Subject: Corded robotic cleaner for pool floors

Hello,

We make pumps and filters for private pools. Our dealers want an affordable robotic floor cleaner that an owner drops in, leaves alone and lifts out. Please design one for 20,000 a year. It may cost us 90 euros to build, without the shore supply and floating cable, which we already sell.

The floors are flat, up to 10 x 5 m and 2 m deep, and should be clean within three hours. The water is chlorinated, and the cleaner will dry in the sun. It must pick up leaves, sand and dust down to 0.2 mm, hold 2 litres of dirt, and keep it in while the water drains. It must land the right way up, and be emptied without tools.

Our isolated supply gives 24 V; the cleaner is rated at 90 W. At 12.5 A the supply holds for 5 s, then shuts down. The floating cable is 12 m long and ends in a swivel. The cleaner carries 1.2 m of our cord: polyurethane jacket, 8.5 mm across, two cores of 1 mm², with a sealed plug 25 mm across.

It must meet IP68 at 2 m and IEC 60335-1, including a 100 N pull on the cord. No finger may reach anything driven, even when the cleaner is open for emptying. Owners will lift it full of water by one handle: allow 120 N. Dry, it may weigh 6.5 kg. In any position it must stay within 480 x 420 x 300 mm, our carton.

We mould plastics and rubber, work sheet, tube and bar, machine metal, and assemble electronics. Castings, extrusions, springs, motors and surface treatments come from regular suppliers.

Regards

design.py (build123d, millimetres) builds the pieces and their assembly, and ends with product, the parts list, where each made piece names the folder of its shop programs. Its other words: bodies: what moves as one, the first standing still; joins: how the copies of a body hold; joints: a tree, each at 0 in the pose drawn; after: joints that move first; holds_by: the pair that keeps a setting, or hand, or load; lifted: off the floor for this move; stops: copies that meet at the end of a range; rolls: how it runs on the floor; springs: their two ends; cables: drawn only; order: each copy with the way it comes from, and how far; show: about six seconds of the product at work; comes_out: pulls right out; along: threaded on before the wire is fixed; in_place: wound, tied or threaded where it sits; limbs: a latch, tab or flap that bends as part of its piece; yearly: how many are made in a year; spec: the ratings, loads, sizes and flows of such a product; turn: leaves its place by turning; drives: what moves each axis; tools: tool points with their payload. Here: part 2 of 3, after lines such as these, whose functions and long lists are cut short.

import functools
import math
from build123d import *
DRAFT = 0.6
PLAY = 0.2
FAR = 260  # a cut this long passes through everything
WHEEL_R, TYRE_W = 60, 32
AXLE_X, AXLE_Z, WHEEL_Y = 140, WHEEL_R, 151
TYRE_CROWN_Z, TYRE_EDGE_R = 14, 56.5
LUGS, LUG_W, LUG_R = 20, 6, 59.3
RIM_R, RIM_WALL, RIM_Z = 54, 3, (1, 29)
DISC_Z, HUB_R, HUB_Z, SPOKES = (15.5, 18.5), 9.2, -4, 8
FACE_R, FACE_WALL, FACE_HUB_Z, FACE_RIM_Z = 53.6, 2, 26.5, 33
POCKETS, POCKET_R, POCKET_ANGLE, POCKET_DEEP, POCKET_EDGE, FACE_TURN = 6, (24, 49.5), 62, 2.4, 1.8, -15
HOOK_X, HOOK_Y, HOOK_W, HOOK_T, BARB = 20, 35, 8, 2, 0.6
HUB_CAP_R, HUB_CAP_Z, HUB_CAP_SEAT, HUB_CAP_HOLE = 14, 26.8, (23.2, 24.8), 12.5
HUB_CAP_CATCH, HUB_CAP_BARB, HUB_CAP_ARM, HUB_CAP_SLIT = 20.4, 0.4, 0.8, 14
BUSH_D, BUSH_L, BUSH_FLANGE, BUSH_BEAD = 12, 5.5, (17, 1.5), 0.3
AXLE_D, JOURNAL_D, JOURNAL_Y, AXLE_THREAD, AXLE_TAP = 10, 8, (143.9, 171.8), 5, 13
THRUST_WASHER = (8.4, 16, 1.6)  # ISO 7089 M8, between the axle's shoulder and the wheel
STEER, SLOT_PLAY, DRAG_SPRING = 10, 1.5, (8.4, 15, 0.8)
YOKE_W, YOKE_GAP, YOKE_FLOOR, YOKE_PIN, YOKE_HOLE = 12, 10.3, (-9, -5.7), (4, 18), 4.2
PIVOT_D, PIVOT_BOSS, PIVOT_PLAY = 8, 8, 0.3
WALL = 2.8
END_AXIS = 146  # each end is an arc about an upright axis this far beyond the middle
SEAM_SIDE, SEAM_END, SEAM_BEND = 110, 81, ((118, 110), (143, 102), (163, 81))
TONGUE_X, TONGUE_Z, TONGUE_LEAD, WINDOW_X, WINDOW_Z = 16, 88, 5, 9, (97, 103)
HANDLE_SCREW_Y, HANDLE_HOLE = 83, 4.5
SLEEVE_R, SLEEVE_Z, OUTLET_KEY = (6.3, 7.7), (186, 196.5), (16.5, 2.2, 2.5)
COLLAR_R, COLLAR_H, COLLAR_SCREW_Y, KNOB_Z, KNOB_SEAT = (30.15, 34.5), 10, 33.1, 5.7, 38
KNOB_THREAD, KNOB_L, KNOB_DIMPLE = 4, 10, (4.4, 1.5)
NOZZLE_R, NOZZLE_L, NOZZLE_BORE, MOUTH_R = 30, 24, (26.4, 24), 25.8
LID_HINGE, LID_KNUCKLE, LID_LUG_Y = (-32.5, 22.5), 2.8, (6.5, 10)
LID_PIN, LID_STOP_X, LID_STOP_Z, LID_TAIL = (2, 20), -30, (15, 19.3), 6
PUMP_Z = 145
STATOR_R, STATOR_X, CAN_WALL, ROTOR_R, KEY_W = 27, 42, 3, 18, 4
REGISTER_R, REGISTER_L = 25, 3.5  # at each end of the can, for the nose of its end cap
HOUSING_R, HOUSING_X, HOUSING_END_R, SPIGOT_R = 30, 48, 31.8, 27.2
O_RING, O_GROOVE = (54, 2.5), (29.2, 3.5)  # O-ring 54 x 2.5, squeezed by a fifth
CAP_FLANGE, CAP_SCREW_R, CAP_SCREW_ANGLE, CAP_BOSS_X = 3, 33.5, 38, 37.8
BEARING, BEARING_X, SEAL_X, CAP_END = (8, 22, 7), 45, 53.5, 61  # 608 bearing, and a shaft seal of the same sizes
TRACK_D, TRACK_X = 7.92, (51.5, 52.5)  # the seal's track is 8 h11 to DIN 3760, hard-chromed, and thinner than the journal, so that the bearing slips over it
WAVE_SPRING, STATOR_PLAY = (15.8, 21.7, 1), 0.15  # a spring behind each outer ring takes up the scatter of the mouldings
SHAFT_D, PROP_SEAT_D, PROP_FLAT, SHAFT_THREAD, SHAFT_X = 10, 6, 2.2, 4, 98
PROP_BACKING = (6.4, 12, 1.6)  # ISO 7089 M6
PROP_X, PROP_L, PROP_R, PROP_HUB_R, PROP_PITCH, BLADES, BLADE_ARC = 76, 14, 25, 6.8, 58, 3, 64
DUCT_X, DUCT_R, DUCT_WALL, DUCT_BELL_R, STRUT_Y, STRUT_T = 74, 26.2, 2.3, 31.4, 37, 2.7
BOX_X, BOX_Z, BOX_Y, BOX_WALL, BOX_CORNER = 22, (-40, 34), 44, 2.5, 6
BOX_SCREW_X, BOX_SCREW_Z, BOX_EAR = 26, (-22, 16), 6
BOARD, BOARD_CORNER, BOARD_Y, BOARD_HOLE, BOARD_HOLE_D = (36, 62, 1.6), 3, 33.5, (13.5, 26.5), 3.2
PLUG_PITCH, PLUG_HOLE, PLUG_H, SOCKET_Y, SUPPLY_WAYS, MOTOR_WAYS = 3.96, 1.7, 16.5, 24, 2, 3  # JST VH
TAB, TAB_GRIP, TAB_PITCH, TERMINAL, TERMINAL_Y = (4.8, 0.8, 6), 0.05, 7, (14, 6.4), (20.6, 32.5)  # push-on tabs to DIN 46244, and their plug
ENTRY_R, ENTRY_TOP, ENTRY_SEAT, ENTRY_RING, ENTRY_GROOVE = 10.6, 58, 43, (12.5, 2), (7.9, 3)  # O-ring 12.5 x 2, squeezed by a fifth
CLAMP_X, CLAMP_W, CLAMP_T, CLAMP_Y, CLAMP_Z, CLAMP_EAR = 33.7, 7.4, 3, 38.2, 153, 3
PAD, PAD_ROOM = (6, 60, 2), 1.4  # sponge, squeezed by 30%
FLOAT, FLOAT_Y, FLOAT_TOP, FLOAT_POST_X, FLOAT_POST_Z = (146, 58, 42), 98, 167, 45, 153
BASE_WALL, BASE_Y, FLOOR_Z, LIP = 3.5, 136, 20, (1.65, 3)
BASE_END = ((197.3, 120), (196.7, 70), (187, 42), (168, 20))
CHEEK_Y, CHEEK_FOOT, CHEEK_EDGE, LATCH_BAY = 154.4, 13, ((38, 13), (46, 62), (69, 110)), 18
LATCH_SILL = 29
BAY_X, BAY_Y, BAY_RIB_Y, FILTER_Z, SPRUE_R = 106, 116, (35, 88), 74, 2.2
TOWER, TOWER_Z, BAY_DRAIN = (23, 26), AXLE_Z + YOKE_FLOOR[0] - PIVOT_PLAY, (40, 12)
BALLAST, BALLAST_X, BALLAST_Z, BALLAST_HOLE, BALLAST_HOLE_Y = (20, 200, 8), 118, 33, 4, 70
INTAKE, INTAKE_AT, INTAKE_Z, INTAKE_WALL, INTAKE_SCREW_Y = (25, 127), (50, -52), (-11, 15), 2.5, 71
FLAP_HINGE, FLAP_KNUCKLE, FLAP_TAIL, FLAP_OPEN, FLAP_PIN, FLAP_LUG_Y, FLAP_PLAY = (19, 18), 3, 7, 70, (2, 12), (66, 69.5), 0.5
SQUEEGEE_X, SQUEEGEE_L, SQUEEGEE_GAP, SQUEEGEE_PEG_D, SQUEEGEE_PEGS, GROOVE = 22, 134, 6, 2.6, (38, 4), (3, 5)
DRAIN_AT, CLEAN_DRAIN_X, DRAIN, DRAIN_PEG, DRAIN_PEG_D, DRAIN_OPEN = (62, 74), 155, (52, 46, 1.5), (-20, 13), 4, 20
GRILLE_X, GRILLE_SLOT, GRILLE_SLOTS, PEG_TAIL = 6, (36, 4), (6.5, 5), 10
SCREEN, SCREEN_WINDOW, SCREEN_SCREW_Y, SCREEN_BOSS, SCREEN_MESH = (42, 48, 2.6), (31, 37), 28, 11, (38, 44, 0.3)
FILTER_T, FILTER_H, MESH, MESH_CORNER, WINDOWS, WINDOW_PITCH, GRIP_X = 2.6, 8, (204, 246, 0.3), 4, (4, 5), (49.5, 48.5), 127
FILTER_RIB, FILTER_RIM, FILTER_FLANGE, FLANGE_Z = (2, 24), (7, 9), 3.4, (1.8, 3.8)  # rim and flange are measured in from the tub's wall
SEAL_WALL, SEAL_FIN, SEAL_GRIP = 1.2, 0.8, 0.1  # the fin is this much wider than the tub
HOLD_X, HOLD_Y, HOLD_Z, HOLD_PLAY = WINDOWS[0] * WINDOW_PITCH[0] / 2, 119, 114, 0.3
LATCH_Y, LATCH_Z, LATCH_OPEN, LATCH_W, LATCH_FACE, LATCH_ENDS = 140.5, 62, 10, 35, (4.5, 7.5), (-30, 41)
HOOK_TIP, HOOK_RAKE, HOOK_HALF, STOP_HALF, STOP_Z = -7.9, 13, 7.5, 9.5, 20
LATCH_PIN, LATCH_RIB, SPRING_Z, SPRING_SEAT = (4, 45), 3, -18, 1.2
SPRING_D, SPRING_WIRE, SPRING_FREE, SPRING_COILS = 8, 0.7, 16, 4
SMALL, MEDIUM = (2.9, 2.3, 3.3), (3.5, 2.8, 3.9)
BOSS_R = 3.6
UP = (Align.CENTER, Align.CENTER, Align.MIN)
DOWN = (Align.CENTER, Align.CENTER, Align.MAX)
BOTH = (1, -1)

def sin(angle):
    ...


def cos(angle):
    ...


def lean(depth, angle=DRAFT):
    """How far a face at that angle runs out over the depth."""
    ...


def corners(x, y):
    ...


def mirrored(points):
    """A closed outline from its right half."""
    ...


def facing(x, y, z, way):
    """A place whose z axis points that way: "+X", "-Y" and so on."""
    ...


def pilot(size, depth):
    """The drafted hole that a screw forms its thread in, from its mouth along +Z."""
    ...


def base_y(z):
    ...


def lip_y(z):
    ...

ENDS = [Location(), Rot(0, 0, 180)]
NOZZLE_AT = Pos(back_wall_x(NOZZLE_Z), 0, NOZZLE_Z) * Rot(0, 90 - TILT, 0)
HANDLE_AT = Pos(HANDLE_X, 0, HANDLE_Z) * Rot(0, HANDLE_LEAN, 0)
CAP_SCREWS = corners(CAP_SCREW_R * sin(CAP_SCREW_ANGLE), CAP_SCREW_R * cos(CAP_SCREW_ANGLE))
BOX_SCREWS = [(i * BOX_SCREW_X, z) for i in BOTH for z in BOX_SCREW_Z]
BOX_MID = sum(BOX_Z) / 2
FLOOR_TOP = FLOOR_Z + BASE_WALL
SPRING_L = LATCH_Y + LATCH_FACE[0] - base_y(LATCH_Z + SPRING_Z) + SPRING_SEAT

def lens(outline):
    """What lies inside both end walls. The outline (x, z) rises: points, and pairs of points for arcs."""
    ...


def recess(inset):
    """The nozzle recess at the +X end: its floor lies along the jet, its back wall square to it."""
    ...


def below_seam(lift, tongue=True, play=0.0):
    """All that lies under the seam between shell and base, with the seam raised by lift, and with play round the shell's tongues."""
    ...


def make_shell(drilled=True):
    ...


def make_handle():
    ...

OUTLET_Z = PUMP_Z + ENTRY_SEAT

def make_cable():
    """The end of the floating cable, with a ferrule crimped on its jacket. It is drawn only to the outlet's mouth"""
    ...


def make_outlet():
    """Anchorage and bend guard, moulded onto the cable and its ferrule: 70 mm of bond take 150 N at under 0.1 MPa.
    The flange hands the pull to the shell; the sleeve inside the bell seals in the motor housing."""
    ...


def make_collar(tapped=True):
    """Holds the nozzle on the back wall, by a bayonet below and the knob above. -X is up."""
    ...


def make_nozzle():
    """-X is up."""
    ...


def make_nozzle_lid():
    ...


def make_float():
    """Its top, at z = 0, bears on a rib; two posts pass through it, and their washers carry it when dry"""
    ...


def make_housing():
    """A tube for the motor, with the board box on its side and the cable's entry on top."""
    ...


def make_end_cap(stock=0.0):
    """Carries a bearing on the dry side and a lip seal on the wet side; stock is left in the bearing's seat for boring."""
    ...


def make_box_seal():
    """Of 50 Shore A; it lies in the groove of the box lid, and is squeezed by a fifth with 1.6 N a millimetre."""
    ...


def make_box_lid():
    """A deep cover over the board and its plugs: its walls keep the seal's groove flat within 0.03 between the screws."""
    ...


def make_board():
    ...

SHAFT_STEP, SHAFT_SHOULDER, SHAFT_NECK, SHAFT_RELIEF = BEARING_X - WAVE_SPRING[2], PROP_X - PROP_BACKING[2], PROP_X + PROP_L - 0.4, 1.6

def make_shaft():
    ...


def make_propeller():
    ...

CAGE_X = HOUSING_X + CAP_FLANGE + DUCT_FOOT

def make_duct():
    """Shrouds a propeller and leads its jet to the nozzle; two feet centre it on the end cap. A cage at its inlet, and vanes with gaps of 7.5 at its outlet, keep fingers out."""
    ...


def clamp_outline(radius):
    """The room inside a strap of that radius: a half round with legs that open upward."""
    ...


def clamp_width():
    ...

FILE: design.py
def make_clamp():
    """A strap that is screwed hard onto two posts; its pad presses the motor housing into a saddle of the shell."""
    top = CLAMP_Z - PUMP_Z
    with BuildPart() as clamp:
        extrude(clamp_outline(HOUSING_R + PAD_ROOM + CLAMP_T), amount=CLAMP_W, both=True)
        with Locations((0, 0, top)):
            Box(2 * CLAMP_W, 2 * CLAMP_Y + 9, CLAMP_EAR, align=DOWN)
        add(clamp_width(), mode=Mode.INTERSECT)
        extrude(clamp_outline(HOUSING_R + PAD_ROOM), amount=CLAMP_W, both=True, mode=Mode.SUBTRACT)
        with Locations((0, CLAMP_Y, top), (0, -CLAMP_Y, top)):
            Cylinder(MEDIUM[2] / 2, 4, align=DOWN, mode=Mode.SUBTRACT)
    return clamp.part


# ---------------------------------------------------------------- base

@functools.cache
def base_ends(inset):
    (x0, z0), (x1, z1), (x2, z2), (x3, z3) = BASE_END
    return lens([(x3 - 0.66 * inset, z3 + 0.75 * inset), [(x2 - 0.9 * inset, z2 + 0.42 * inset), (x1 - inset, z1)], (x0 - inset, z0)])


@functools.cache
def base_body(inset):
    """The tub as a solid, that far inside its skin."""
    ledge = FILTER_Z - BASE_WALL + inset
    with BuildPart() as body:
        with BuildSketch(Plane.YZ) as section:
            Polygon(*mirrored([(base_y(z) - inset, z) for z in (FLOOR_Z + inset, BASE_END[0][1])]), align=None)
            fillet(section.vertices().group_by(Axis.Y)[0], 5 - inset)
        extrude(amount=FAR, both=True)
        add(base_ends(inset), mode=Mode.INTERSECT)
        # The axle bays are narrower than the debris chamber
        with BuildSketch(Plane.XY.offset(ledge)):
            with Locations(*corners(BAY_X + 60, BAY_Y + 60)):
                Rectangle(120 + 2 * inset, 120 + 2 * inset)
        extrude(amount=-ledge, taper=-DRAFT, mode=Mode.SUBTRACT)
        # Hollow towers carry the yokes of the axles
        with BuildSketch(Plane.XY.offset(TOWER_Z - BASE_WALL + inset)):
            with Locations((AXLE_X, 0), (-AXLE_X, 0)):
                RectangleRounded(TOWER[0] - 2 * (BASE_WALL - inset), TOWER[1] - 2 * (BASE_WALL - inset), 3 + inset)
        extrude(amount=-TOWER_Z + 10, taper=-1, mode=Mode.SUBTRACT)
    return body.part


def cheeks():
    """The panel between the wheels on the +Y side."""
    rise = lean(SEAM_SIDE - CHEEK_FOOT)
    with BuildPart() as cheek:
        with BuildSketch(Plane.XZ.offset(-CHEEK_Y + 8)):
            with BuildLine():
                ThreePointArc(*CHEEK_EDGE)
                Polyline(CHEEK_EDGE[2], (0, SEAM_SIDE), (0, CHEEK_FOOT), CHEEK_EDGE[0])
            make_face()
        extrude(amount=-10)
        with BuildSketch(Plane.YZ):
            Polygon((CHEEK_Y - rise - 2, CHEEK_FOOT), (CHEEK_Y - rise, CHEEK_FOOT), (CHEEK_Y, SEAM_SIDE), (CHEEK_Y - 2 * rise - 2, SEAM_SIDE), align=None)
        extrude(amount=FAR, mode=Mode.INTERSECT)
        # The walls of the latch bay, a web and a shelf tie the panel to the tub
        with BuildSketch(Plane.XZ.offset(BASE_WALL + 1 - BASE_Y)):
            foot, web = LATCH_SILL - 2.6, CHEEK_EDGE[0][0] - 3.5
            Polygon((0, foot), (LATCH_BAY + 2.2, foot), (LATCH_BAY + 2.2 + rise, SEAM_SIDE), (0, SEAM_SIDE), align=None)
            Polygon((web, foot), (web + 1.8, foot), (web + 1.8 + rise, SEAM_SIDE), (web - rise, SEAM_SIDE), align=None)
            Polygon((LATCH_BAY, SEAM_SIDE - 2.6), (CHEEK_EDGE[2][0] - 3, SEAM_SIDE - 2.6), (CHEEK_EDGE[2][0] - 1.5, SEAM_SIDE), (LATCH_BAY, SEAM_SIDE), align=None)
        extrude(amount=BASE_Y - BASE_WALL + 1 - CHEEK_Y)
        mirror(about=Plane.YZ)
    return cheek.part


def base_lip():
    """The rim that enters the shell and locates it."""
    inside = BASE_END[1][0] + lean(SEAM_END - BASE_END[1][1]) - BASE_WALL
    with BuildPart() as lip:
        with BuildSketch(Plane.YZ):
            Polygon(*mirrored([(lip_y(z), z) for z in (SEAM_END - 1, SEAM_SIDE + 5)]), align=None)
        extrude(amount=FAR, both=True)
        add(lens([(inside + LIP[0], SEAM_END - 2), (inside + LIP[0] - 0.8, SEAM_SIDE + 6)]), mode=Mode.INTERSECT)
        add(below_seam(LIP[1], tongue=False), mode=Mode.INTERSECT)
    return lip.part


SLOT_Y = BAY_Y - lean(FILTER_Z - BASE_WALL - AXLE_Z)
ROCK = round(math.degrees(math.atan(SLOT_PLAY / SLOT_Y)), 2)


def side_cores(side):
    """What the slide on that side forms: the front bore, the rear slot, the latch's bay, the seat of its spring and a window for its hook.
    The rear axle meets one end of each slot when it stands square, and the other at full lock."""
    square, lock = AXLE_D / 2, lean(SLOT_Y, STEER) + AXLE_D / 2 / cos(STEER)
    with BuildPart() as cores:
        with BuildSketch(Plane.XZ.offset(6 - BAY_Y)):
            with Locations((AXLE_X, AXLE_Z)):
                Circle(AXLE_D / 2 + 0.1)
            with Locations((side * (square - lock) / 2 - AXLE_X, AXLE_Z)):
                RectangleRounded(square + lock, AXLE_D + 2 * SLOT_PLAY, 3)
        extrude(amount=-FAR)
        with BuildSketch(Plane.XZ.offset(SPRING_L - LATCH_Y - LATCH_FACE[0])):
            with Locations((0, LATCH_Z + SPRING_Z)):
                Circle(SPRING_D / 2 + 0.4)
        extrude(amount=-FAR)
        with BuildSketch(Plane.XZ.offset(BASE_WALL + 1 - BASE_Y)):
            with Locations((0, WINDOW_Z[0] - 0.6)):
                Rectangle(2 * WINDOW_X, 4.2, align=(Align.CENTER, Align.MIN))
        extrude(amount=-10)
        with BuildSketch(Plane.XZ.offset(3 - BASE_Y)):
            with Locations((0, LATCH_SILL)):
                RectangleRounded(2 * LATCH_BAY, SEAM_SIDE, 3, align=(Align.CENTER, Align.MIN))
        bay = extrude(amount=-FAR / 4, taper=-1, mode=Mode.PRIVATE)
        add(split(bay, Plane((0, BASE_Y, SEAM_SIDE), z_dir=(0, cos(DRAFT), -sin(DRAFT))), mode=Mode.PRIVATE))
    return cores.part if side > 0 else cores.part.mirror(Plane.XZ)


def grille():
    """The slots over a drain flap, and the holes for its pegs."""
    with BuildSketch() as openings:
        with Locations(*[(DRAIN_PEG[0], side * DRAIN_PEG[1]) for side in BOTH]):
            Circle(DRAIN_PEG_D / 2)
        with Locations((GRILLE_X, 0)), GridLocations(GRILLE_SLOTS[0], 0, GRILLE_SLOTS[1], 1):
            SlotOverall(*GRILLE_SLOT, rotation=90)
    return openings.sketch


# The latch pins' holes are drilled in line from one side: where each drill starts, its diameter and its depth
LATCH_HOLES = ((CHEEK_EDGE[0][0], LATCH_PIN[0] + 1, 8), (LATCH_BAY + 4, LATCH_PIN[0], 2 * LATCH_BAY + 10))
INTAKES = [end * Pos(*INTAKE_AT, FLOOR_TOP) for end in ENDS]
# Lifted out, the cleaner drains its clean side past the mesh into the axle bays, and its debris chamber through two screens
DRAINS = [end * place for place in (Pos(*DRAIN_AT, FLOOR_Z), Pos(CLEAN_DRAIN_X, 0, FILTER_Z)) for end in ENDS]
SCREENS = [place * Pos(GRILLE_X, 0, BASE_WALL) for place in DRAINS[:2]]


@functools.cache
def make_base(drilled=True):
    with BuildPart() as base:
        add(base_body(0))
        with Locations(*ENDS):
            add(cheeks())
        add(below_seam(0, play=2 * PLAY), mode=Mode.INTERSECT)
        add(base_lip())
        add(base_body(BASE_WALL), mode=Mode.SUBTRACT)
        # Cross walls shut the debris chamber off from the axle bays
        with BuildSketch(Plane.XY.offset(FILTER_Z)):
            with Locations((BAY_X - 1.6, 0), (1.6 - BAY_X, 0)):
                Rectangle(1.9, 2 * BAY_Y - 4)
        extrude(amount=FLOOR_TOP - FILTER_Z - 1, taper=-DRAFT)
        # Ribs stiffen the floor of the axle bays and bear the ballast
        with BuildSketch(Plane.XY.offset(BALLAST_Z)):
            with Locations(*[place for y in BAY_RIB_Y for place in corners(BAY_X + 36, y)]):
                Rectangle(74, 2)
        add(extrude(amount=FLOOR_TOP - BALLAST_Z - 1, taper=-DRAFT, mode=Mode.PRIVATE) & base_body(BASE_WALL / 2))
        # Bosses for the ballast and the yokes
        with Locations(*[(x, y, FLOOR_TOP) for x, y in corners(BALLAST_X, BALLAST_HOLE_Y)]):
            Cone(BOSS_R + 0.2, BOSS_R, BALLAST_Z - FLOOR_TOP, align=UP)
        with Locations(*[facing(x, y, BALLAST_Z, "-Z") for x, y in corners(BALLAST_X, BALLAST_HOLE_Y)]):
            add(pilot(MEDIUM, BALLAST_Z - FLOOR_TOP), mode=Mode.SUBTRACT)
        with Locations((AXLE_X, 0, TOWER_Z), (-AXLE_X, 0, TOWER_Z)):
            Cone(PIVOT_D / 2 + 2, PIVOT_D / 2 + 2.2, PIVOT_BOSS, align=DOWN)
            Cylinder(PIVOT_D / 2 + 0.1, PIVOT_BOSS, align=DOWN, mode=Mode.SUBTRACT)
        # Stub of the sprue
        with Locations((0, 0, CHEEK_FOOT)):
            Cone(SPRUE_R, SPRUE_R + lean(FLOOR_Z - CHEEK_FOOT, 1.5), FLOOR_Z - CHEEK_FOOT, align=UP)
        # Grooves for the squeegees
        with BuildSketch(Plane.XY.offset(FLOOR_Z)):
            with Locations(*[end * Pos(SQUEEGEE_X, INTAKE_AT[1]) for end in ENDS]):
                RectangleRounded(GROOVE[0] + 4.2, SQUEEGEE_L + 5.2, 2)
        extrude(amount=-GROOVE[1], taper=1)
        with BuildSketch(Plane.XY.offset(FLOOR_Z)):
            with Locations(*[end * Pos(SQUEEGEE_X, INTAKE_AT[1]) for end in ENDS]):
                Rectangle(GROOVE[0], SQUEEGEE_L + 1)
        extrude(amount=-GROOVE[1], taper=-DRAFT, mode=Mode.SUBTRACT)
        # Openings in the floor: intakes, drain grilles, pegs, screws and bay drains
        with BuildSketch(Plane.XY.offset(FLOOR_Z)):
            with Locations(*[end * Pos(*INTAKE_AT) for end in ENDS]):
                RectangleRounded(INTAKE[0] + 2 * (INTAKE_WALL + PLAY), INTAKE[1] + 2 * (INTAKE_WALL + PLAY), 4)
                with Locations((0, INTAKE_SCREW_Y), (0, -INTAKE_SCREW_Y)):
                    Circle(MEDIUM[2] / 2)
            with Locations(*[end * Pos(*DRAIN_AT) for end in ENDS]):
                add(grille())
                with Locations((GRILLE_X, SCREEN_SCREW_Y), (GRILLE_X, -SCREEN_SCREW_Y)):
                    Circle(MEDIUM[2] / 2)
            with Locations(*[end * Pos(SQUEEGEE_X, INTAKE_AT[1]) for end in ENDS]), GridLocations(0, SQUEEGEE_PEGS[0], 1, SQUEEGEE_PEGS[1]):
                Circle(SQUEEGEE_PEG_D / 2)
            with Locations(*corners(AXLE_X + 2, 60)):
                SlotOverall(*BAY_DRAIN, rotation=90)
        extrude(amount=BASE_WALL, mode=Mode.SUBTRACT)
        for side in BOTH:
            add(side_cores(side), mode=Mode.SUBTRACT)
        for x, d, depth in LATCH_HOLES if drilled else ():
            with Locations(*[end * facing(x, LATCH_Y, LATCH_Z, "-X") for end in ENDS]):
                Cylinder(d / 2, depth, align=UP, mode=Mode.SUBTRACT)
    return base.part


def latch_stop():
    """Where the stop rib ends, so that it meets the tub when the latch is pressed: its y and z."""
    z = LATCH_ENDS[0] + 3
    wall = base_y(LATCH_Z + z) - LATCH_Y
    return (wall - z * sin(LATCH_OPEN)) / cos(LATCH_OPEN), z


def make_latch():
    """A rocker about X: the paddle below the pin is pressed in, and the hook above it comes out.
    The hook is raked so that the weight of the base draws it further in; its tip clears the sill by 0.5 on the way out."""
    back, face = LATCH_FACE
    sill, heel = WINDOW_Z[0] - LATCH_Z + 0.1, -2.5
    root = sill + lean(heel - HOOK_TIP, HOOK_RAKE)
    with BuildPart() as latch:
        with BuildSketch(Plane.XZ.offset(-back)) as plate:
            with Locations((0, sum(LATCH_ENDS) / 2)):
                Rectangle(LATCH_W, LATCH_ENDS[1] - LATCH_ENDS[0])
            fillet(plate.vertices().group_by(Axis.Y)[0], 8)
            fillet(plate.vertices().group_by(Axis.Y)[-1], 3)
        extrude(amount=back - face, taper=3)
        # Hook with its lead-in
        for side in BOTH:
            with BuildSketch(Plane.YZ):
                Polygon((back + 0.5, root), (heel, root), (HOOK_TIP, sill), (HOOK_TIP, sill + 0.9), (heel, root + 3.8), (back + 0.5, root + 4), align=None)
            extrude(amount=HOOK_HALF, dir=(side, 0, 0), taper=DRAFT)
        # Ribs that meet the tub when the latch is shut and when it is pressed, and the spring's peg
        for y, z in ((base_y(LATCH_Z + STOP_Z + 1.8) - LATCH_Y, STOP_Z), latch_stop()):
            with BuildSketch(Plane.XZ.offset(-y)):
                with Locations((0, z + 0.9)):
                    Rectangle(2 * STOP_HALF, 1.8)
            extrude(amount=y - back, taper=-DRAFT)
        with Locations(Pos(0, back, SPRING_Z) * Rot(90, 0, 0)):
            Cone(SPRING_D / 2 - SPRING_WIRE - 0.1, SPRING_D / 2 - SPRING_WIRE - 0.5, 3, align=UP)
            Cylinder(1.6, 3, align=UP, mode=Mode.SUBTRACT)
        # Side ribs with the eyes for the pin
        for side in BOTH:
            with BuildSketch(Plane.YZ.offset(side * (LATCH_W / 2 - 0.2))):
                Circle(LATCH_PIN[0] / 2 + 2)
                Polygon((back, -20), (back, sill - 1.5), (-1, 3.8), (-1.4, -3.7), align=None)
                Circle(LATCH_PIN[0] / 2 + 0.12, mode=Mode.SUBTRACT)
            extrude(amount=-side * LATCH_RIB)
    return latch.part


def make_latch_spring():
    with BuildPart() as spring:
        Cylinder(SPRING_D / 2, SPRING_L, align=UP)
        Cylinder(SPRING_D / 2 - SPRING_WIRE, SPRING_L, align=UP, mode=Mode.SUBTRACT)
    return spring.part


def make_intake():
    """A neck through the floor that keeps debris from falling back; z = 0 is the top of the floor"""
    stop_z = 6.5
    stop_x = FLAP_HINGE[0] - (FLAP_KNUCKLE - stop_z * cos(FLAP_OPEN)) / sin(FLAP_OPEN)
    with BuildPart() as intake:
        for reach in INTAKE_Z:
            with BuildSketch():
                RectangleRounded(INTAKE[0] + 2 * INTAKE_WALL, INTAKE[1] + 2 * INTAKE_WALL, 4)
            extrude(amount=reach, taper=DRAFT)
        with BuildSketch():
            with Locations((2.5, 0)):
                RectangleRounded(INTAKE[0] + 18, 2 * INTAKE_SCREW_Y + 10, 3)
        extrude(amount=INTAKE_WALL)
        for reach in INTAKE_Z:
            with BuildSketch():
                RectangleRounded(*INTAKE, 1.5)
            extrude(amount=reach, taper=-DRAFT, mode=Mode.SUBTRACT)
        with Locations((0, INTAKE_SCREW_Y), (0, -INTAKE_SCREW_Y)):
            Cone(BOSS_R, BOSS_R - lean(12, 1), 12, align=UP)
        with Locations(*[facing(0, side * INTAKE_SCREW_Y, 12, "-Z") for side in BOTH]):
            add(pilot(MEDIUM, 12), mode=Mode.SUBTRACT)
        # Hinge lugs, and the ribs that stop the flap
        with BuildSketch():
            with Locations(*[(FLAP_HINGE[0], side * sum(FLAP_LUG_Y) / 2) for side in BOTH]):
                Rectangle(7.4, FLAP_LUG_Y[1] - FLAP_LUG_Y[0])
        extrude(amount=FLAP_HINGE[1] + FLAP_KNUCKLE + 0.4, taper=DRAFT)
        with BuildSketch(Plane.XY.offset(FLAP_HINGE[1] - stop_z)):
            with Locations(*[(stop_x, y) for y in (-45, 0, 45)]):
                Rectangle(stop_x - INTAKE[0] / 2 - 1, 1.6, align=(Align.MAX, Align.CENTER))
        extrude(amount=stop_z - FLAP_HINGE[1] + 1, taper=-DRAFT)
        with Locations((FLAP_HINGE[0], 0, FLAP_HINGE[1])):
            Cylinder(FLAP_PIN[0] / 2, FAR, rotation=(90, 0, 0), mode=Mode.SUBTRACT)
    return intake.part


def make_intake_flap():
    """About its hinge"""
    half, reach = FLAP_LUG_Y[0] - FLAP_PLAY, FLAP_HINGE[0] + INTAKE[0] / 2 + INTAKE_WALL
    with BuildPart() as flap:
        with BuildSketch(Plane.XY.offset(-FLAP_KNUCKLE)):
            Polygon((-reach, -half), (3.6, -half), (3.6, 4.2 - half), (FLAP_TAIL, 4.2 - half), (FLAP_TAIL, half - 4.2), (3.6, half - 4.2), (3.6, half), (-reach, half), align=None)
        extrude(amount=2)
        with BuildSketch(Plane.XY.offset(2 - FLAP_KNUCKLE)):
            with Locations((-reach / 2, 0)):
                Rectangle(1.3, 2 * half - 10)
        extrude(amount=2.8, taper=2)
        for side in BOTH:
            with BuildSketch(Plane.XZ.offset(side * half)):
                Circle(FLAP_KNUCKLE - 0.3)
                Polygon(*mirrored([(FLAP_KNUCKLE - 0.25, -1), (FLAP_KNUCKLE - 0.3, 0)]), align=None)
            extrude(amount=-side * (FLAP_PIN[1] - 2))
            with BuildSketch(Plane.XZ.offset(side * half)):
                Circle(FLAP_PIN[0] / 2 + 0.12)
            extrude(amount=-side * (FLAP_PIN[1] - 2), mode=Mode.SUBTRACT)
    return flap.part


def peg(d):
    """A barbed rubber peg. Its thin tail comes through the hole first; the barb is pulled through by it."""
    tail, barb = 0.3 * d + 0.1, BASE_WALL + 3
    with BuildPart() as stem:
        with BuildSketch(Plane.XZ):
            Polygon((0, 0), (d / 2, 0), (d / 2, BASE_WALL), (d / 2 + 0.6, BASE_WALL), (tail, barb), (tail - 0.1, barb + PEG_TAIL), (0, barb + PEG_TAIL), align=None)
        revolve(axis=Axis.Z)
    return stem.part


def make_squeegee():
    """A skirt beside each intake: the suction scours the floor under it, and dirt passes it either way. Its pegs are pulled through the floor"""
    half = GROOVE[0] / 2 - 0.1
    with BuildPart() as blade:
        with BuildSketch(Plane.XZ):
            Polygon(*mirrored([(0.6, SQUEEGEE_GAP - FLOOR_Z), (0.9, -GROOVE[1] - 2), (half, -GROOVE[1]), (half, 0)]), align=None)
        extrude(amount=SQUEEGEE_L / 2, both=True)
        with GridLocations(0, SQUEEGEE_PEGS[0], 1, SQUEEGEE_PEGS[1]):
            add(peg(SQUEEGEE_PEG_D))
    return blade.part


def make_drain_flap():
    """Suction holds it on its grille; the weight of the water opens it when the cleaner is lifted"""
    with BuildPart() as flap:
        with BuildSketch():
            RectangleRounded(DRAIN[0], DRAIN[1], 5)
        extrude(amount=-DRAIN[2])
        with Locations(*[(DRAIN_PEG[0], side * DRAIN_PEG[1], 0) for side in BOTH]):
            add(peg(DRAIN_PEG_D))
    return flap.part


def make_screen():
    """Carries gauze over a drain of the debris chamber, so that the dirt stays in"""
    with BuildPart() as screen:
        with BuildSketch():
            RectangleRounded(SCREEN[0], SCREEN[1], 5)
            SlotCenterToCenter(2 * SCREEN_SCREW_Y, 2 * BOSS_R + 2, rotation=90)
        extrude(amount=SCREEN[2], taper=1)
        with BuildSketch():
            RectangleRounded(*SCREEN_WINDOW, 2)
        extrude(amount=SCREEN[2], taper=-2, mode=Mode.SUBTRACT)
        with Locations((0, SCREEN_SCREW_Y), (0, -SCREEN_SCREW_Y)):
            Cone(BOSS_R, BOSS_R - lean(SCREEN_BOSS, 1), SCREEN_BOSS, align=UP)
        with Locations(*[facing(0, side * SCREEN_SCREW_Y, SCREEN_BOSS, "-Z") for side in BOTH]):
            add(pilot(MEDIUM, SCREEN_BOSS), mode=Mode.SUBTRACT)
        add(make_mesh(SCREEN_MESH), mode=Mode.SUBTRACT)
    return screen.part


def make_ballast():
    """With the floats it lands the cleaner on its wheels"""
    with BuildPart() as bar:
        Box(*BALLAST, align=UP)
        with Locations((0, BALLAST_HOLE_Y), (0, -BALLAST_HOLE_Y)):
            Cylinder(BALLAST_HOLE / 2, BALLAST[2], align=UP, mode=Mode.SUBTRACT)
    return bar.part


def filter_outline(inset, z=0.0):
    """The tub's inside at the filter, that far in from its wall."""
    end = BASE_END[1][0] - BASE_WALL - inset
    with BuildSketch(Plane.XY.offset(z)) as outline:
        Rectangle(2 * FAR, 2 * (base_y(FILTER_Z) - BASE_WALL - inset))
        for side in BOTH:
            with Locations(Pos(-side * END_AXIS, 0) * Rot(0, 0, 90)):
                Circle(END_AXIS + end, mode=Mode.INTERSECT)
        fillet(outline.vertices(), 3)
    return outline.sketch


def make_mesh(size=MESH):
    """Gauze of 150 microns"""
    with BuildPart() as mesh:
        with BuildSketch():
            RectangleRounded(size[0], size[1], MESH_CORNER)
        extrude(amount=size[2])
    return mesh.part


@functools.cache
def make_filter_frame():
    """Roofs the axle bays and carries the mesh over the debris chamber. Two grips, four posts and a prop stand under the shell and the pump, which hold it down"""
    grip_top = recess(WALL).bounding_box().min.Z - FILTER_Z - HOLD_PLAY
    prop_top = PUMP_Z + BOX_Z[0] - lean(BOX_Y) - FILTER_Z - HOLD_PLAY
    rim_y = base_y(FILTER_Z) - BASE_WALL - sum(FILTER_RIM) / 2
    with BuildPart() as frame:
        extrude(filter_outline(FILTER_RIM[0]), amount=FILTER_H, taper=1)
        # The flange that the seal grips
        extrude(filter_outline(FILTER_FLANGE, FLANGE_Z[0]), amount=FLANGE_Z[1] - FLANGE_Z[0])
        extrude(filter_outline(FILTER_RIM[1], FILTER_T), amount=FILTER_H, taper=-1, mode=Mode.SUBTRACT)
        # Deep ribs carry the suction on a clogged mesh, 6 kPa, to the grips and posts
        with BuildSketch(Plane.XY.offset(FILTER_T)):
            with GridLocations(WINDOW_PITCH[0], 0, WINDOWS[0] + 1, 1):
                Rectangle(FILTER_RIB[0], 2 * rim_y)
            with Locations((GRIP_X, 0), (-GRIP_X, 0)):
                Rectangle(FILTER_RIB[0], 2 * rim_y)
        extrude(amount=FILTER_RIB[1], taper=DRAFT)
        with BuildSketch(Plane.XY.offset(FILTER_T)):
            with GridLocations(0, WINDOW_PITCH[1], 1, WINDOWS[1] - 1):
                Rectangle(2 * GRIP_X, FILTER_RIB[0])
        extrude(amount=FILTER_RIB[1], taper=DRAFT)
        with BuildSketch():
            with GridLocations(*WINDOW_PITCH, *WINDOWS):
                RectangleRounded(WINDOW_PITCH[0] - 5, WINDOW_PITCH[1] - 5, 3)
        extrude(amount=FILTER_T, taper=-2, mode=Mode.SUBTRACT)
        with BuildSketch(Plane.XY.offset(FILTER_T)):
            with Locations((GRIP_X, 0), (-GRIP_X, 0)):
                SlotOverall(96, 2.4, rotation=90)
        extrude(amount=grip_top - FILTER_T, taper=DRAFT)
        with BuildSketch(Plane.XY.offset(FILTER_T)):
            with Locations(*corners(HOLD_X, rim_y - 0.4)):
                SlotOverall(16, 2.4)
        extrude(amount=HOLD_Z - FILTER_Z - HOLD_PLAY - FILTER_T, taper=DRAFT)
        with BuildSketch(Plane.XY.offset(FILTER_T)):
            SlotOverall(68, 2.4, rotation=90)
        extrude(amount=prop_top - FILTER_T, taper=DRAFT)
        # Drains of the clean side, with pads under the barbs of their pegs
        with Locations(*corners(CLEAN_DRAIN_X + DRAIN_PEG[0], DRAIN_PEG[1])):
            Cylinder(DRAIN_PEG_D, BASE_WALL, align=UP)
        with BuildSketch():
            with Locations(*[end * Pos(CLEAN_DRAIN_X, 0) for end in ENDS]):
                add(grille())
        extrude(amount=BASE_WALL, mode=Mode.SUBTRACT)
        add(make_mesh(), mode=Mode.SUBTRACT)
    return frame.part


def make_filter_seal():
    """A channel that grips the frame's flange, with a fin that wipes the tub's wall all round, however the frame shrinks or lifts"""
    low, high = FLANGE_Z
    with BuildPart() as seal:
        extrude(filter_outline(FILTER_FLANGE - SEAL_WALL, low - SEAL_WALL), amount=high - low + 2 * SEAL_WALL)
        extrude(filter_outline(-SEAL_FIN, (low + high - SEAL_WALL) / 2), amount=SEAL_WALL)
        extrude(filter_outline(FILTER_FLANGE, low + SEAL_GRIP), amount=high - low - 2 * SEAL_GRIP, mode=Mode.SUBTRACT)
        extrude(filter_outline(FILTER_RIM[0] - 0.4), amount=FILTER_H, mode=Mode.SUBTRACT)
    return seal.part


# ---------------------------------------------------------------- axles and wheels

AXLE_PROFILE = [(JOURNAL_Y[1], JOURNAL_D / 2 - 0.4), (JOURNAL_Y[1] - 0.4, JOURNAL_D / 2), (JOURNAL_Y[0], JOURNAL_D / 2), (JOURNAL_Y[0], AXLE_D / 2 - 0.2), (JOURNAL_Y[0] - 0.2, AXLE_D / 2)]
AXLE_DRILL = (4.2, AXLE_TAP + 3)


def make_axle():
    """Along X. The one cross hole lies level, on the neutral plane, and leaves 88% of the bending strength"""
    end = JOURNAL_Y[1]
    bore = [(end - AXLE_DRILL[1] - lean(AXLE_DRILL[0] / 2, 31), 0), (end - AXLE_DRILL[1], AXLE_DRILL[0] / 2), (end - AXLE_TAP, AXLE_DRILL[0] / 2), (end - AXLE_TAP, AXLE_THREAD / 2), (end, AXLE_THREAD / 2)]
    with BuildPart() as axle:
        with BuildSketch():
            Polygon(*mirrored([*bore, *AXLE_PROFILE]), align=None)
        revolve(axis=Axis.X)
        Cylinder(YOKE_HOLE / 2, 2 * AXLE_D, rotation=(90, 0, 0), mode=Mode.SUBTRACT)
    return axle.part


PIVOT_END = YOKE_FLOOR[0] - PIVOT_PLAY - PIVOT_BOSS


def make_yoke():
    """A fork round the axle, with its pin along X. Its stem is longer than the tower's boss, so the screw is driven home on it and the yoke stays free"""
    with BuildPart() as yoke:
        with BuildSketch(Plane.YZ) as cheek:
            Polygon(*mirrored([(YOKE_W / 2, YOKE_FLOOR[0]), (YOKE_W / 2 - lean(14, 1), AXLE_D / 2)]), align=None)
            fillet(cheek.vertices().group_by(Axis.Y)[-1], 4)
        extrude(amount=YOKE_PIN[1], both=True)
        with BuildSketch(Plane.XZ):
            Polygon(*mirrored([(YOKE_PIN[1] / 2, YOKE_FLOOR[0]), (YOKE_PIN[1] / 2 - lean(15), 6), (YOKE_GAP / 2 + lean(12), 6), (YOKE_GAP / 2, YOKE_FLOOR[1])]), align=None)
        extrude(amount=YOKE_W, both=True, mode=Mode.INTERSECT)
        Cylinder(YOKE_PIN[0] / 2, FAR, rotation=(0, 90, 0), mode=Mode.SUBTRACT)
        with Locations((0, 0, PIVOT_END)):
            Cylinder(PIVOT_D / 2, YOKE_FLOOR[0] - PIVOT_END, align=UP)
        chamfer(yoke.edges().group_by(Axis.Z)[0], 0.4)
        with Locations((0, 0, PIVOT_END)):
            add(pilot(MEDIUM, YOKE_FLOOR[1] - PIVOT_END), mode=Mode.SUBTRACT)
    return yoke.part


RIM_OUTSIDE = [(RIM_R - 0.2, RIM_Z[0]), (RIM_R, TYRE_CROWN_Z - 1.5), (RIM_R + 1, TYRE_CROWN_Z - 1.2), (RIM_R + 1, TYRE_CROWN_Z + 1.2), (RIM_R, TYRE_CROWN_Z + 1.5), (RIM_R - 0.2, RIM_Z[1])]


@functools.cache
def make_wheel():
    """Along Z, outward from the inner side of the tyre."""
    bore, seat, inside = BUSH_D / 2, BUSH_L + 0.5, RIM_R - RIM_WALL
    socket = [(bore + 0.4, 0), (bore, 0.5), (bore, 2.6), (bore + BUSH_BEAD, 3.2), (bore + BUSH_BEAD, 4.2), (bore, seat)]
    with BuildPart() as wheel:
        with BuildSketch(Plane.XZ):
            Polygon(*RIM_OUTSIDE, (inside + 0.15, RIM_Z[1]), (inside, DISC_Z[1]), *[(r, DISC_Z[1] - z) for r, z in socket], (bore - 0.5, DISC_Z[1] - seat),
                    (bore - 0.3, HUB_Z + seat), *[(r, HUB_Z + z) for r, z in reversed(socket)], (HUB_R - 0.3, HUB_Z),
                    (HUB_R, DISC_Z[0]), (inside, DISC_Z[0]), (inside + 0.25, RIM_Z[0]), align=None)
        revolve(axis=Axis.Z)
        with BuildSketch(Plane.XY.offset(DISC_Z[0])):
            with PolarLocations((HUB_R + inside) / 2 - 0.1, SPOKES):
                Rectangle(inside - HUB_R + 2, 2)
        extrude(amount=RIM_Z[0] + 2 - DISC_Z[0], taper=DRAFT)
        # Windows for the hooks of the face
        with BuildSketch(Plane.XY.offset(DISC_Z[0])):
            with Locations(*corners(HOOK_X - BARB - 1.4, HOOK_Y)):
                Rectangle(2.9, HOOK_W + 0.6)
        extrude(amount=DISC_Z[1] - DISC_Z[0], mode=Mode.SUBTRACT)
    return wheel.part


@functools.cache
def make_tyre():
    with BuildPart() as tyre:
        with BuildSketch(Plane.XZ):
            with BuildLine():
                ThreePointArc((TYRE_EDGE_R + 0.8, 1.6), (WHEEL_R, TYRE_CROWN_Z), (TYRE_EDGE_R, TYRE_W - 1))
                Polyline((TYRE_EDGE_R, TYRE_W - 1), (TYRE_EDGE_R - 0.8, TYRE_W), (RIM_R, TYRE_W), (RIM_R - 0.1, RIM_Z[1]), *RIM_OUTSIDE[::-1], (RIM_R - 0.2, 0), (TYRE_EDGE_R - 0.6, 0), (TYRE_EDGE_R + 0.8, 1.6))
            make_face()
        revolve(axis=Axis.Z)
        with BuildSketch(Plane.XY.offset(TYRE_CROWN_Z + 1)):
            with PolarLocations(LUG_R - 1.2, LUGS):
                Rectangle(3.3, LUG_W)
        extrude(amount=TYRE_W - TYRE_CROWN_Z - 1.5, taper=1.5)
    return tyre.part


def face_dish(depth):
    """The wheel face as a solid, that far under its skin."""
    with BuildPart() as dish:
        with BuildSketch(Plane.XZ):
            Polygon((0, 0), (FACE_R + 2, 0), (FACE_R + 2, FACE_RIM_Z - depth), (FACE_R - 2.2, FACE_RIM_Z - depth), (HUB_CAP_R + 2, FACE_HUB_Z - depth), (0, FACE_HUB_Z - depth), align=None)
        revolve(axis=Axis.Z)
    return dish.part


@functools.cache
def face_body(inset):
    with BuildPart() as pocket:
        more = 0.75 * inset
        tip = POCKET_R[0] - 4 - more / sin(POCKET_ANGLE / 2)
        with BuildSketch() as petal:
            with Locations(Rot(0, 0, 180)):
                Circle(POCKET_R[1] + more)
            Polygon((tip, 0), *[(tip + 60, side * lean(60, POCKET_ANGLE / 2)) for side in (-1, 1)], align=None, mode=Mode.INTERSECT)
            fillet(petal.vertices(), 3.5 + more)
        extrude(amount=FACE_RIM_Z + 1)
        split(bisect_by=Plane((HUB_CAP_R + 2, 0, FACE_HUB_Z - POCKET_DEEP - inset), z_dir=(FACE_HUB_Z - FACE_RIM_Z, 0, FACE_R - HUB_CAP_R - 4.2)))
    with BuildPart() as body:
        with BuildSketch(Plane.XZ):
            Polygon((0, 10), (FACE_R - 0.8 * inset + 0.3, 10), (FACE_R - 0.8 * inset, FACE_RIM_Z - 1.2), (FACE_R - 0.8 * inset - 1.3, FACE_RIM_Z + 0.2), (0, FACE_RIM_Z + 0.2), align=None)
        revolve(axis=Axis.Z)
        add(face_dish(inset), mode=Mode.INTERSECT)
        with PolarLocations(0, POCKETS, start_angle=180 / POCKETS):
            add(pocket.part, mode=Mode.SUBTRACT)
        if not inset:
            dish = max(body.faces(), key=lambda face: len(face.inner_wires()))
            fillet(dish.inner_wires().edges(), POCKET_EDGE)
        with Locations((0, 0, HUB_CAP_SEAT[1] - 0.8 * inset)):
            Cone(HUB_CAP_R + 0.3 + inset, HUB_CAP_R + 0.8 + inset, 6, align=UP, mode=Mode.SUBTRACT)
    return body.part


def hook_grooves():
    """The undercuts of the hooks on the +X side."""
    with BuildPart() as grooves:
        with Locations(*[(HOOK_X - BARB, side * HOOK_Y, DISC_Z[0] - 0.1) for side in BOTH]):
            Box(FAR, HOOK_W + 2, DISC_Z[1] - DISC_Z[0] + 0.3, align=(Align.MIN, Align.CENTER, Align.MIN))
    return grooves.part

@functools.cache
def make_wheel_face():
    tip = DISC_Z[0] - 2.6
    with BuildPart() as hooks:
        with BuildSketch(Plane.XZ):
            Polygon((HOOK_X - HOOK_T, tip), (HOOK_X - 1.1, tip), (HOOK_X, DISC_Z[0] - 0.6), (HOOK_X + 0.2, FACE_RIM_Z), (HOOK_X - HOOK_T - 0.2, FACE_RIM_Z), align=None)
        extrude(amount=FAR, both=True)
        with BuildSketch(Plane.XY.offset(tip)):
            with Locations((HOOK_X, HOOK_Y), (HOOK_X, -HOOK_Y)):
                Rectangle(10, HOOK_W)
        extrude(amount=FACE_RIM_Z - tip, taper=-DRAFT, mode=Mode.INTERSECT)
        add(hook_grooves(), mode=Mode.SUBTRACT)
        mirror(about=Plane.YZ)
        add(face_dish(FACE_WALL / 2), mode=Mode.INTERSECT)
    with BuildPart() as face:
        add(face_body(0))
        add(face_body(FACE_WALL), mode=Mode.SUBTRACT)
        with BuildSketch(Plane.XY.offset(RIM_Z[1])):
            Circle(FACE_R + 2)
            Circle(FACE_R - 1.8, mode=Mode.SUBTRACT)
        extrude(amount=-RIM_Z[1], mode=Mode.SUBTRACT)
        with Locations((0, 0, 0)):
            Cylinder(FACE_R, HUB_CAP_SEAT[0] - 2, align=UP, mode=Mode.SUBTRACT)
        with Locations((0, 0, HUB_CAP_CATCH)):
            Cone(HUB_CAP_HOLE + 1.3, HUB_CAP_HOLE + 1.4, 3, align=UP)
        Cylinder(HUB_CAP_HOLE, FACE_RIM_Z, align=UP, mode=Mode.SUBTRACT)
        add(hooks.part)
    return face.part


def make_hub_cap():
    """Its barbs slope at 45 degrees behind, so that it prises out with about 20 N."""
    skirt, tip, crown = HUB_CAP_HOLE - 0.1, DISC_Z[1] + PLAY, HUB_CAP_Z - 1.6
    barb, root = HUB_CAP_HOLE + HUB_CAP_BARB, HUB_CAP_CATCH + 0.1
    with BuildPart() as cap:
        with BuildSketch(Plane.XZ):
            Polygon((0, HUB_CAP_Z), (0, crown), (skirt - HUB_CAP_ARM - 0.1, crown), (skirt - HUB_CAP_ARM, tip), (skirt - 0.1, tip), (barb, root - barb + skirt - 0.2), (barb, root - barb + skirt),
                    (skirt, root), (skirt, HUB_CAP_SEAT[1]), (HUB_CAP_R, HUB_CAP_SEAT[1]), (HUB_CAP_R, HUB_CAP_Z - 0.7), (HUB_CAP_R - 0.8, HUB_CAP_Z), align=None)
        revolve(axis=Axis.Z)
        # A notch to prise it out by
        with Locations((0, -HUB_CAP_R, HUB_CAP_SEAT[1])):
            Box(3.5, 2.2, 3, align=UP, mode=Mode.SUBTRACT)
        # Slits leave four springy arms
        with BuildSketch(Plane.XY.offset(HUB_CAP_SEAT[1])):
            with PolarLocations(skirt, 4):
                Rectangle(8, HUB_CAP_SLIT)
        extrude(amount=tip - HUB_CAP_SEAT[1], taper=-2, mode=Mode.SUBTRACT)
    return cap.part


def make_bush():
    """One snaps into each end of a hub. Its ramped bead only keeps it there until the wheel is on the axle, whose two washers then trap both flanges.
    z = 0 is the shoulder of the flange"""
    bore, (flange, thickness) = JOURNAL_D / 2 + 0.14, BUSH_FLANGE
    with BuildPart() as bush:
        with BuildSketch(Plane.XZ):
            Polygon((bore, 0.4 - thickness), (bore + 0.4, -thickness), (flange / 2, -thickness), (flange / 2, 0), (BUSH_D / 2, 0),
                    (BUSH_D / 2, 2.8), (BUSH_D / 2 + BUSH_BEAD, 3.4), (BUSH_D / 2 + BUSH_BEAD, 3.9), (BUSH_D / 2 - 0.3, BUSH_L), (bore, BUSH_L), align=None)
        revolve(axis=Axis.Z)
    return bush.part


# ---------------------------------------------------------------- bought parts

def ring(bore, outside, width):
    with BuildPart() as part:
        Cylinder(outside / 2, width, align=UP)
        Cylinder(bore / 2, width, align=UP, mode=Mode.SUBTRACT)
    return part.part


def tapping_screw(size, length):
    d = size[0]
    with BuildPart() as screw:
        with BuildSketch(Plane.XZ):
            Polygon((0, -length), (0.1 * d, -length), (d / 2, 0.8 * d - length), (d / 2, 0), (0.95 * d, 0), (0.95 * d, 0.48 * d), (0.64 * d, 0.83 * d), (0, 0.83 * d), align=None)
        revolve(axis=Axis.Z)
        with BuildSketch(Plane.XY.offset(0.83 * d)):
            Rectangle(d, 0.2 * d)
            Rectangle(0.2 * d, d)
        extrude(amount=-0.4 * d, mode=Mode.SUBTRACT)
    return screw.part


def make_axle_screw():
    with BuildPart() as screw:
        with BuildSketch(Plane.XZ):
            with BuildLine():
                Polyline((2.3, 2.75), (0, 2.75), (0, -10), (AXLE_THREAD / 2, -10), (AXLE_THREAD / 2, 0), (4.75, 0), (4.75, 0.4))
                RadiusArc((4.75, 0.4), (2.3, 2.75), -5)
            make_face()
        revolve(axis=Axis.Z)
        with BuildSketch(Plane.XY.offset(2.75)):
            RegularPolygon(1.5, 6, major_radius=False)
        extrude(amount=-1.8, mode=Mode.SUBTRACT)
    return screw.part


def make_lock_nut():
    with BuildPart() as nut:
        with BuildSketch():
            RegularPolygon(3.5, 6, major_radius=False)
        extrude(amount=3.2)
        Cylinder(3.2, 5, align=UP)
        Cylinder(SHAFT_THREAD / 2, 5, align=UP, mode=Mode.SUBTRACT)
    return nut.part


def make_knob():
    """Thumb screw M4 with a round plastic head; z = 0 is under the head."""
    with BuildPart() as knob:
        Cylinder(5.2, 5.5, align=UP)
        fillet(knob.edges().group_by(Axis.Z)[-1], 2.4)
        Cylinder(KNOB_THREAD / 2, KNOB_L, align=DOWN)
    return knob.part


def dowel(d, length):
    """A hinge pin; the knurl at its end, which bites into the plastic, is drawn plain"""
    with BuildPart() as pin:
        Cylinder(d / 2, length, align=UP)
        chamfer(pin.edges().filter_by(GeomType.CIRCLE), 0.1 * d)
    return pin.part


def make_pad():
    """As it lies in its strap, at its free thickness."""
    outside = HOUSING_R + PAD_ROOM
    arc = math.degrees(PAD[1] / outside)
    with BuildPart() as pad:
        with BuildSketch(Plane(Rot(-arc / 2, 0, 0) * Plane.XZ.location)):
            with Locations((0, PAD[2] / 2 - outside)):
                Rectangle(PAD[0], PAD[2])
        revolve(axis=Axis.X, revolution_arc=arc)
    return pad.part


def make_o_ring(bore, cord):
    with BuildPart() as o_ring:
        Torus((bore + cord) / 2, cord / 2)
    return o_ring.part


def make_lip_seal():
    """Its two lips point to +Z, the wet side, and are drawn 0.1 into the shaft."""
    shaft, seat, width = TRACK_D / 2, BEARING[1] / 2, BEARING[2]
    with BuildPart() as seal:
        with BuildSketch(Plane.XZ):
            Polygon((shaft + 1, 0), (seat, 0), (seat, width), (seat - 1.5, width), (seat - 1.5, 1.8), (shaft + 2.2, 1.8), (shaft + 2.2, 6), (shaft + 0.8, 6), (shaft - 0.1, 5),
                    (shaft + 0.8, 3.4), (shaft - 0.1, 1.8), align=None)
        revolve(axis=Axis.Z)
    return seal.part


def make_socket(ways):
    """Upright header with a locking ramp; z = 0 is the face of the board."""
    with BuildPart() as socket:
        with Locations((0, -1.4)):
            Box(ways * PLUG_PITCH - 0.06, 6.8, 3.2, align=UP)
        with BuildSketch(Plane.YZ):
            Polygon((2.1, 3.2), (2, 3), (2, 0), (3.2, 0), (3.2, 6.6), (3.7, 6.6), (3.7, 7), (2.8, 9.4), (2.1, 9.4), align=None)
        extrude(amount=(ways - 1) * PLUG_PITCH / 2, both=True)
        with Locations((0, 0, -BOARD[2] - 1.6)), GridLocations(PLUG_PITCH, 0, ways, 1):
            Box(1.14, 1.14, 14.1, align=UP)
    return socket.part


def make_plug(ways):
    """Crimp housing as it sits on its header, the hook of its lever under the ramp."""
    with BuildPart() as plug:
        with Locations((0, -1.4, 3.2)):
            Box(ways * PLUG_PITCH - 0.06, 6.8, PLUG_H - 3.2, align=UP)
        with BuildSketch(Plane.YZ):
            Polygon((2, 11), (3.8, 11), (3.8, 6.5), (3.25, 6.5), (3.25, 6.1), (3.9, 5.2), (4.7, 5.2), (4.7, 15.5), (3.8, 15.5), (3.8, 12), (2, 12), align=None)
        extrude(amount=1.9, both=True)
        with Locations((0, 0, 3.2)), GridLocations(PLUG_PITCH, 0, ways, 1):
            Box(1.14, 1.14, 8.2, align=UP, mode=Mode.SUBTRACT)
    return plug.part


def tabs(thinner=0.0):
    """The motor's two push-on tabs, which point to +Y."""
    with BuildPart() as pair:
        with Locations(*[facing(side * TAB_PITCH / 2, TERMINAL_Y[0], 0, "+Y") for side in BOTH]):
            Box(TAB[0], TAB[1] - thinner, TAB[2], align=UP)
    return pair.part


def make_terminal_plug():
    """Two flag receptacles in one housing; the leads leave downward."""
    with BuildPart() as plug:
        with Locations(facing(0, TERMINAL_Y[0], 0, "+Y")):
            Box(*TERMINAL, TERMINAL_Y[1] - TERMINAL_Y[0], align=UP)
        add(tabs(TAB_GRIP), mode=Mode.SUBTRACT)
    return plug.part


BRUSH_X = 32


def make_stator():
    """Steel can with two ferrite magnets and the brush gear."""
    inside = STATOR_R - CAN_WALL
    with BuildPart() as stator:
        with BuildSketch(Plane.YZ.offset(-31)):
            Circle(inside)
            Circle(ROTOR_R + 0.6, mode=Mode.SUBTRACT)
            Rectangle(FAR, 18, mode=Mode.SUBTRACT)
        extrude(amount=52)
        with BuildSketch(Plane.YZ.offset(BRUSH_X - 4.5)):
            Circle(inside)
            Circle(11, mode=Mode.SUBTRACT)
        extrude(amount=1.5)
        with BuildSketch(Plane.YZ.offset(BRUSH_X - 3)):
            Rectangle(2 * inside - 6, 7)
            Circle(8.6, mode=Mode.SUBTRACT)
        extrude(amount=7)
        with BuildSketch(Plane.YZ):
            Circle(STATOR_R)
            Circle(inside, mode=Mode.SUBTRACT)
        extrude(amount=STATOR_X, both=True)
        with Locations(*[end * facing(STATOR_X, 0, 0, "-X") for end in ENDS]):
            Cylinder(REGISTER_R, REGISTER_L, align=UP, mode=Mode.SUBTRACT)
        with Locations(*[(end * STATOR_X, 0, -STATOR_R) for end in BOTH]):
            Box(6.4, KEY_W, 6, mode=Mode.SUBTRACT)
        # The terminals lie sunk in a well between the magnets, and face the mouth of the board box
        with Locations(facing(0, TERMINAL_Y[0] - 1.5, 0, "+Y")):
            Box(TERMINAL[0] + 3, TERMINAL[1] + 3, inside - TERMINAL_Y[0] + 2.5, align=UP)
        with Locations(facing(0, TERMINAL_Y[0], 0, "+Y")):
            Box(TERMINAL[0] + PLAY, TERMINAL[1] + PLAY, STATOR_R, align=UP, mode=Mode.SUBTRACT)
        add(tabs())
    return stator.part


def make_armature():
    """Slotted stack, windings and commutator."""
    bore = SHAFT_D / 2
    with BuildPart() as armature:
        with BuildSketch():
            Polygon((-37, bore + 0.3), (-31, bore + 0.3), (-30, bore), (38, bore), (38, 8.5), (26, 8.5), (26, 13), (20, ROTOR_R - 2), (-30, ROTOR_R - 2), (-37, 13), align=None)
        revolve(axis=Axis.X)
        with BuildSketch(Plane.YZ.offset(-30)):
            Circle(ROTOR_R)
            Circle(ROTOR_R - 3, mode=Mode.SUBTRACT)
            with PolarLocations(ROTOR_R, 12):
                Rectangle(3, 2, mode=Mode.SUBTRACT)
        extrude(amount=50)
    return armature.part


# ---------------------------------------------------------------- places

def point(place, x=0.0, y=0.0, z=0.0):
    return [round(v, 3) for v in (place * Pos(x, y, z)).position]


def way(place, x=0.0, y=0.0, z=1.0):
    return [round(b - a, 5) for a, b in zip(place.position, (place * Pos(x, y, z)).position)]


PUMP = Pos(0, 0, PUMP_Z)
PUMP_ENDS = [PUMP * end for end in ENDS]
NOZZLES = [end * NOZZLE_AT for end in ENDS]
HANDLES = [end * HANDLE_AT for end in ENDS]
LATCHES = [end * Pos(0, LATCH_Y, LATCH_Z) for end in ENDS]
FLAPS = [place * Pos(FLAP_HINGE[0], 0, FLAP_HINGE[1]) for place in INTAKES]
YOKES = [end * Pos(AXLE_X, 0, AXLE_Z) for end in ENDS]
WHEEL_NAMES = ["front right wheel", "front left wheel", "rear right wheel", "rear left wheel"]
WHEELS = [facing(end * AXLE_X, -side * WHEEL_Y, AXLE_Z, "-Y" if side > 0 else "+Y") * Rot(0, 0, FACE_TURN) for end in BOTH for side in BOTH]
AXLE_END = JOURNAL_Y[1] - WHEEL_Y
AXLE_WASHER, FLOAT_WASHER, PROP_WASHER = (5.3, 15, 1.2), (3.7, 11, 0.8), (4.3, 12, 1.6)
BOARD_AT = PUMP * facing(0, BOARD_Y, BOX_MID, "+Y") * Rot(0, 0, 180)
SUPPLY_AT, MOTOR_AT = BOARD_AT * Pos(0, SOCKET_Y, BOARD[2]) * Rot(0, 0, 180), BOARD_AT * Pos(0, -SOCKET_Y, BOARD[2])

if __name__ == "__main__":
    handle, collar, nozzle, nozzle_lid, knob, floater = make_handle(), make_collar(), make_nozzle(), make_nozzle_lid(), make_knob(), make_float()
    end_cap, propeller, duct, clamp, o_ring, lip_seal = make_end_cap(), make_propeller(), make_duct(), make_clamp(), make_o_ring(*O_RING), make_lip_seal()
    inner_ring, outer_ring, lock_nut = ring(BEARING[0], 12.5, BEARING[2]), ring(13.1, BEARING[1], BEARING[2]), make_lock_nut()
    latch, latch_spring, intake, intake_flap = make_latch(), make_latch_spring(), make_intake(), make_intake_flap()
    squeegee, drain_flap, ballast, axle, yoke, axle_screw = make_squeegee(), make_drain_flap(), make_ballast(), make_axle(), make_yoke(), make_axle_screw()
    wheel, tyre, wheel_face, hub_cap, bush = make_wheel(), make_tyre(), make_wheel_face(), make_hub_cap(), make_bush()
    small_screw, pivot_screw, short_screw, long_screw = tapping_screw(SMALL, 9.5), tapping_screw(MEDIUM, 9.5), tapping_screw(MEDIUM, 13), tapping_screw(MEDIUM, 16)
    lid_pin, flap_pin, latch_pin, yoke_pin = dowel(*LID_PIN), dowel(*FLAP_PIN), dowel(*LATCH_PIN), dowel(*YOKE_PIN)
    screen, screen_mesh = make_screen(), make_mesh(SCREEN_MESH)
    axle_washer, float_washer, prop_washer = ring(*AXLE_WASHER), ring(*FLOAT_WASHER), ring(*PROP_WASHER)
    wave_spring, backing, thrust_washer, pad = ring(*WAVE_SPRING), ring(*PROP_BACKING), ring(*THRUST_WASHER), make_pad()
    assembly = Compound(children=[
        Location() * make_base(),  # Base-1
        Location() * make_shell(),  # Shell-1
        *[place * handle for place in HANDLES],  # Handle
        *[place * facing(0, side * HANDLE_SCREW_Y, -WALL, "-Z") * long_screw for place in HANDLES for side in BOTH],  # Handle screw
        Pos(0, 0, OUTLET_Z) * make_outlet(),  # Cable outlet-1
        Pos(0, 0, OUTLET_Z) * make_cable(),  # Supply cable-1
        *[place * collar for place in NOZZLES],  # Nozzle collar
        *[place * facing(0, side * COLLAR_SCREW_Y, -WALL, "-Z") * small_screw for place in NOZZLES for side in BOTH],  # Collar screw
        *[place * nozzle for place in NOZZLES],  # Nozzle
        *[place * facing(KNOB_DIMPLE[1] - NOZZLE_R - KNOB_L, 0, KNOB_Z, "-X") * knob for place in NOZZLES],  # Nozzle knob
        *[place * nozzle_lid for place in NOZZLES],  # Nozzle lid
        *[place * facing(LID_HINGE[0], -LID_PIN[1] / 2, LID_HINGE[1], "+Y") * lid_pin for place in NOZZLES],  # Lid pin
        *[Pos(0, side * FLOAT_Y, FLOAT_TOP) * floater for side in BOTH],  # Float
        *[facing(x, y, FLOAT_POST_Z, "-Z") * float_washer for x, y in corners(FLOAT_POST_X, FLOAT_Y)],  # Float washer
        *[facing(x, y, FLOAT_POST_Z - FLOAT_WASHER[2], "-Z") * short_screw for x, y in corners(FLOAT_POST_X, FLOAT_Y)],  # Float screw
        PUMP * make_housing(),  # Motor housing-1
        PUMP * make_stator(),  # Motor stator-1
        PUMP * make_armature(),  # Motor armature-1
        PUMP * make_shaft(),  # Pump shaft-1
        *[place * end_cap for place in PUMP_ENDS],  # End cap
        *[place * facing(HOUSING_X - O_GROOVE[1] / 2, 0, 0, "+X") * o_ring for place in PUMP_ENDS],  # Cap O-ring
        *[place * facing(SHAFT_STEP, 0, 0, "+X") * outer_ring for place in PUMP_ENDS],  # Bearing outer ring
        *[place * facing(SHAFT_STEP, 0, 0, "+X") * inner_ring for place in PUMP_ENDS],  # Bearing inner ring
        *[place * facing(SHAFT_STEP + BEARING[2], 0, 0, "+X") * wave_spring for place in PUMP_ENDS],  # Wave washer
        *[place * facing(SEAL_X, 0, 0, "+X") * lip_seal for place in PUMP_ENDS],  # Lip seal
        *[place * facing(HOUSING_X + CAP_FLANGE, y, z, "+X") * short_screw for place in PUMP_ENDS for z, y in CAP_SCREWS],  # Cap screw
        *[place * facing(SHAFT_SHOULDER, 0, 0, "+X") * backing for place in PUMP_ENDS],  # Backing washer
        *[place * facing(PROP_X, 0, 0, "+X") * propeller for place in PUMP_ENDS],  # Propeller
        *[place * facing(PROP_X + PROP_L, 0, 0, "+X") * prop_washer for place in PUMP_ENDS],  # Propeller washer
        *[place * facing(PROP_X + PROP_L + PROP_WASHER[2], 0, 0, "+X") * lock_nut for place in PUMP_ENDS],  # Propeller nut
        *[place * duct for place in PUMP_ENDS],  # Duct
        *[place * facing(CAGE_X, side * STRUT_Y, 0, "+X") * short_screw for place in PUMP_ENDS for side in BOTH],  # Duct screw
        Pos(0, 0, SLEEVE_Z[1] - ENTRY_GROOVE[1] / 2) * make_o_ring(*ENTRY_RING),  # Entry O-ring-1
        PUMP * make_terminal_plug(),  # Terminal plug-1
        PUMP * make_box_lid(),  # Box lid-1
        PUMP * make_box_seal(),  # Box seal-1
        *[PUMP * facing(x, BOX_Y + BOX_EAR, z, "+Y") * long_screw for x, z in BOX_SCREWS],  # Box screw
        BOARD_AT * make_board(),  # Control board-1
        *[BOARD_AT * Pos(x, y, BOARD[2]) * small_screw for x, y in corners(*BOARD_HOLE)],  # Board screw
        SUPPLY_AT * make_socket(SUPPLY_WAYS),  # Supply socket-1
        SUPPLY_AT * make_plug(SUPPLY_WAYS),  # Supply plug-1
        MOTOR_AT * make_socket(MOTOR_WAYS),  # Motor socket-1
        MOTOR_AT * make_plug(MOTOR_WAYS),  # Motor plug-1
        *[place * Pos(CLAMP_X, 0, 0) * clamp for place in PUMP_ENDS],  # Motor clamp
        *[place * Pos(CLAMP_X, 0, 0) * pad for place in PUMP_ENDS],  # Clamp pad
        *[facing(x, y, CLAMP_Z - CLAMP_EAR, "-Z") * long_screw for x, y in corners(CLAMP_X, CLAMP_Y)],  # Clamp screw
        Pos(0, 0, FILTER_Z) * make_filter_frame(),  # Filter frame-1
        Pos(0, 0, FILTER_Z) * make_mesh(),  # Filter mesh-1
        Pos(0, 0, FILTER_Z) * make_filter_seal(),  # Filter seal-1
        *[place * latch for place in LATCHES],  # Latch
        *[place * facing(-LATCH_PIN[1] / 2, 0, 0, "+X") * latch_pin for place in LATCHES],  # Latch pin
        *[place * facing(0, LATCH_FACE[0], SPRING_Z, "-Y") * latch_spring for place in LATCHES],  # Latch spring
        *[place * intake for place in INTAKES],  # Intake
        *[place * facing(0, side * INTAKE_SCREW_Y, -BASE_WALL, "-Z") * short_screw for place in INTAKES for side in BOTH],  # Intake screw
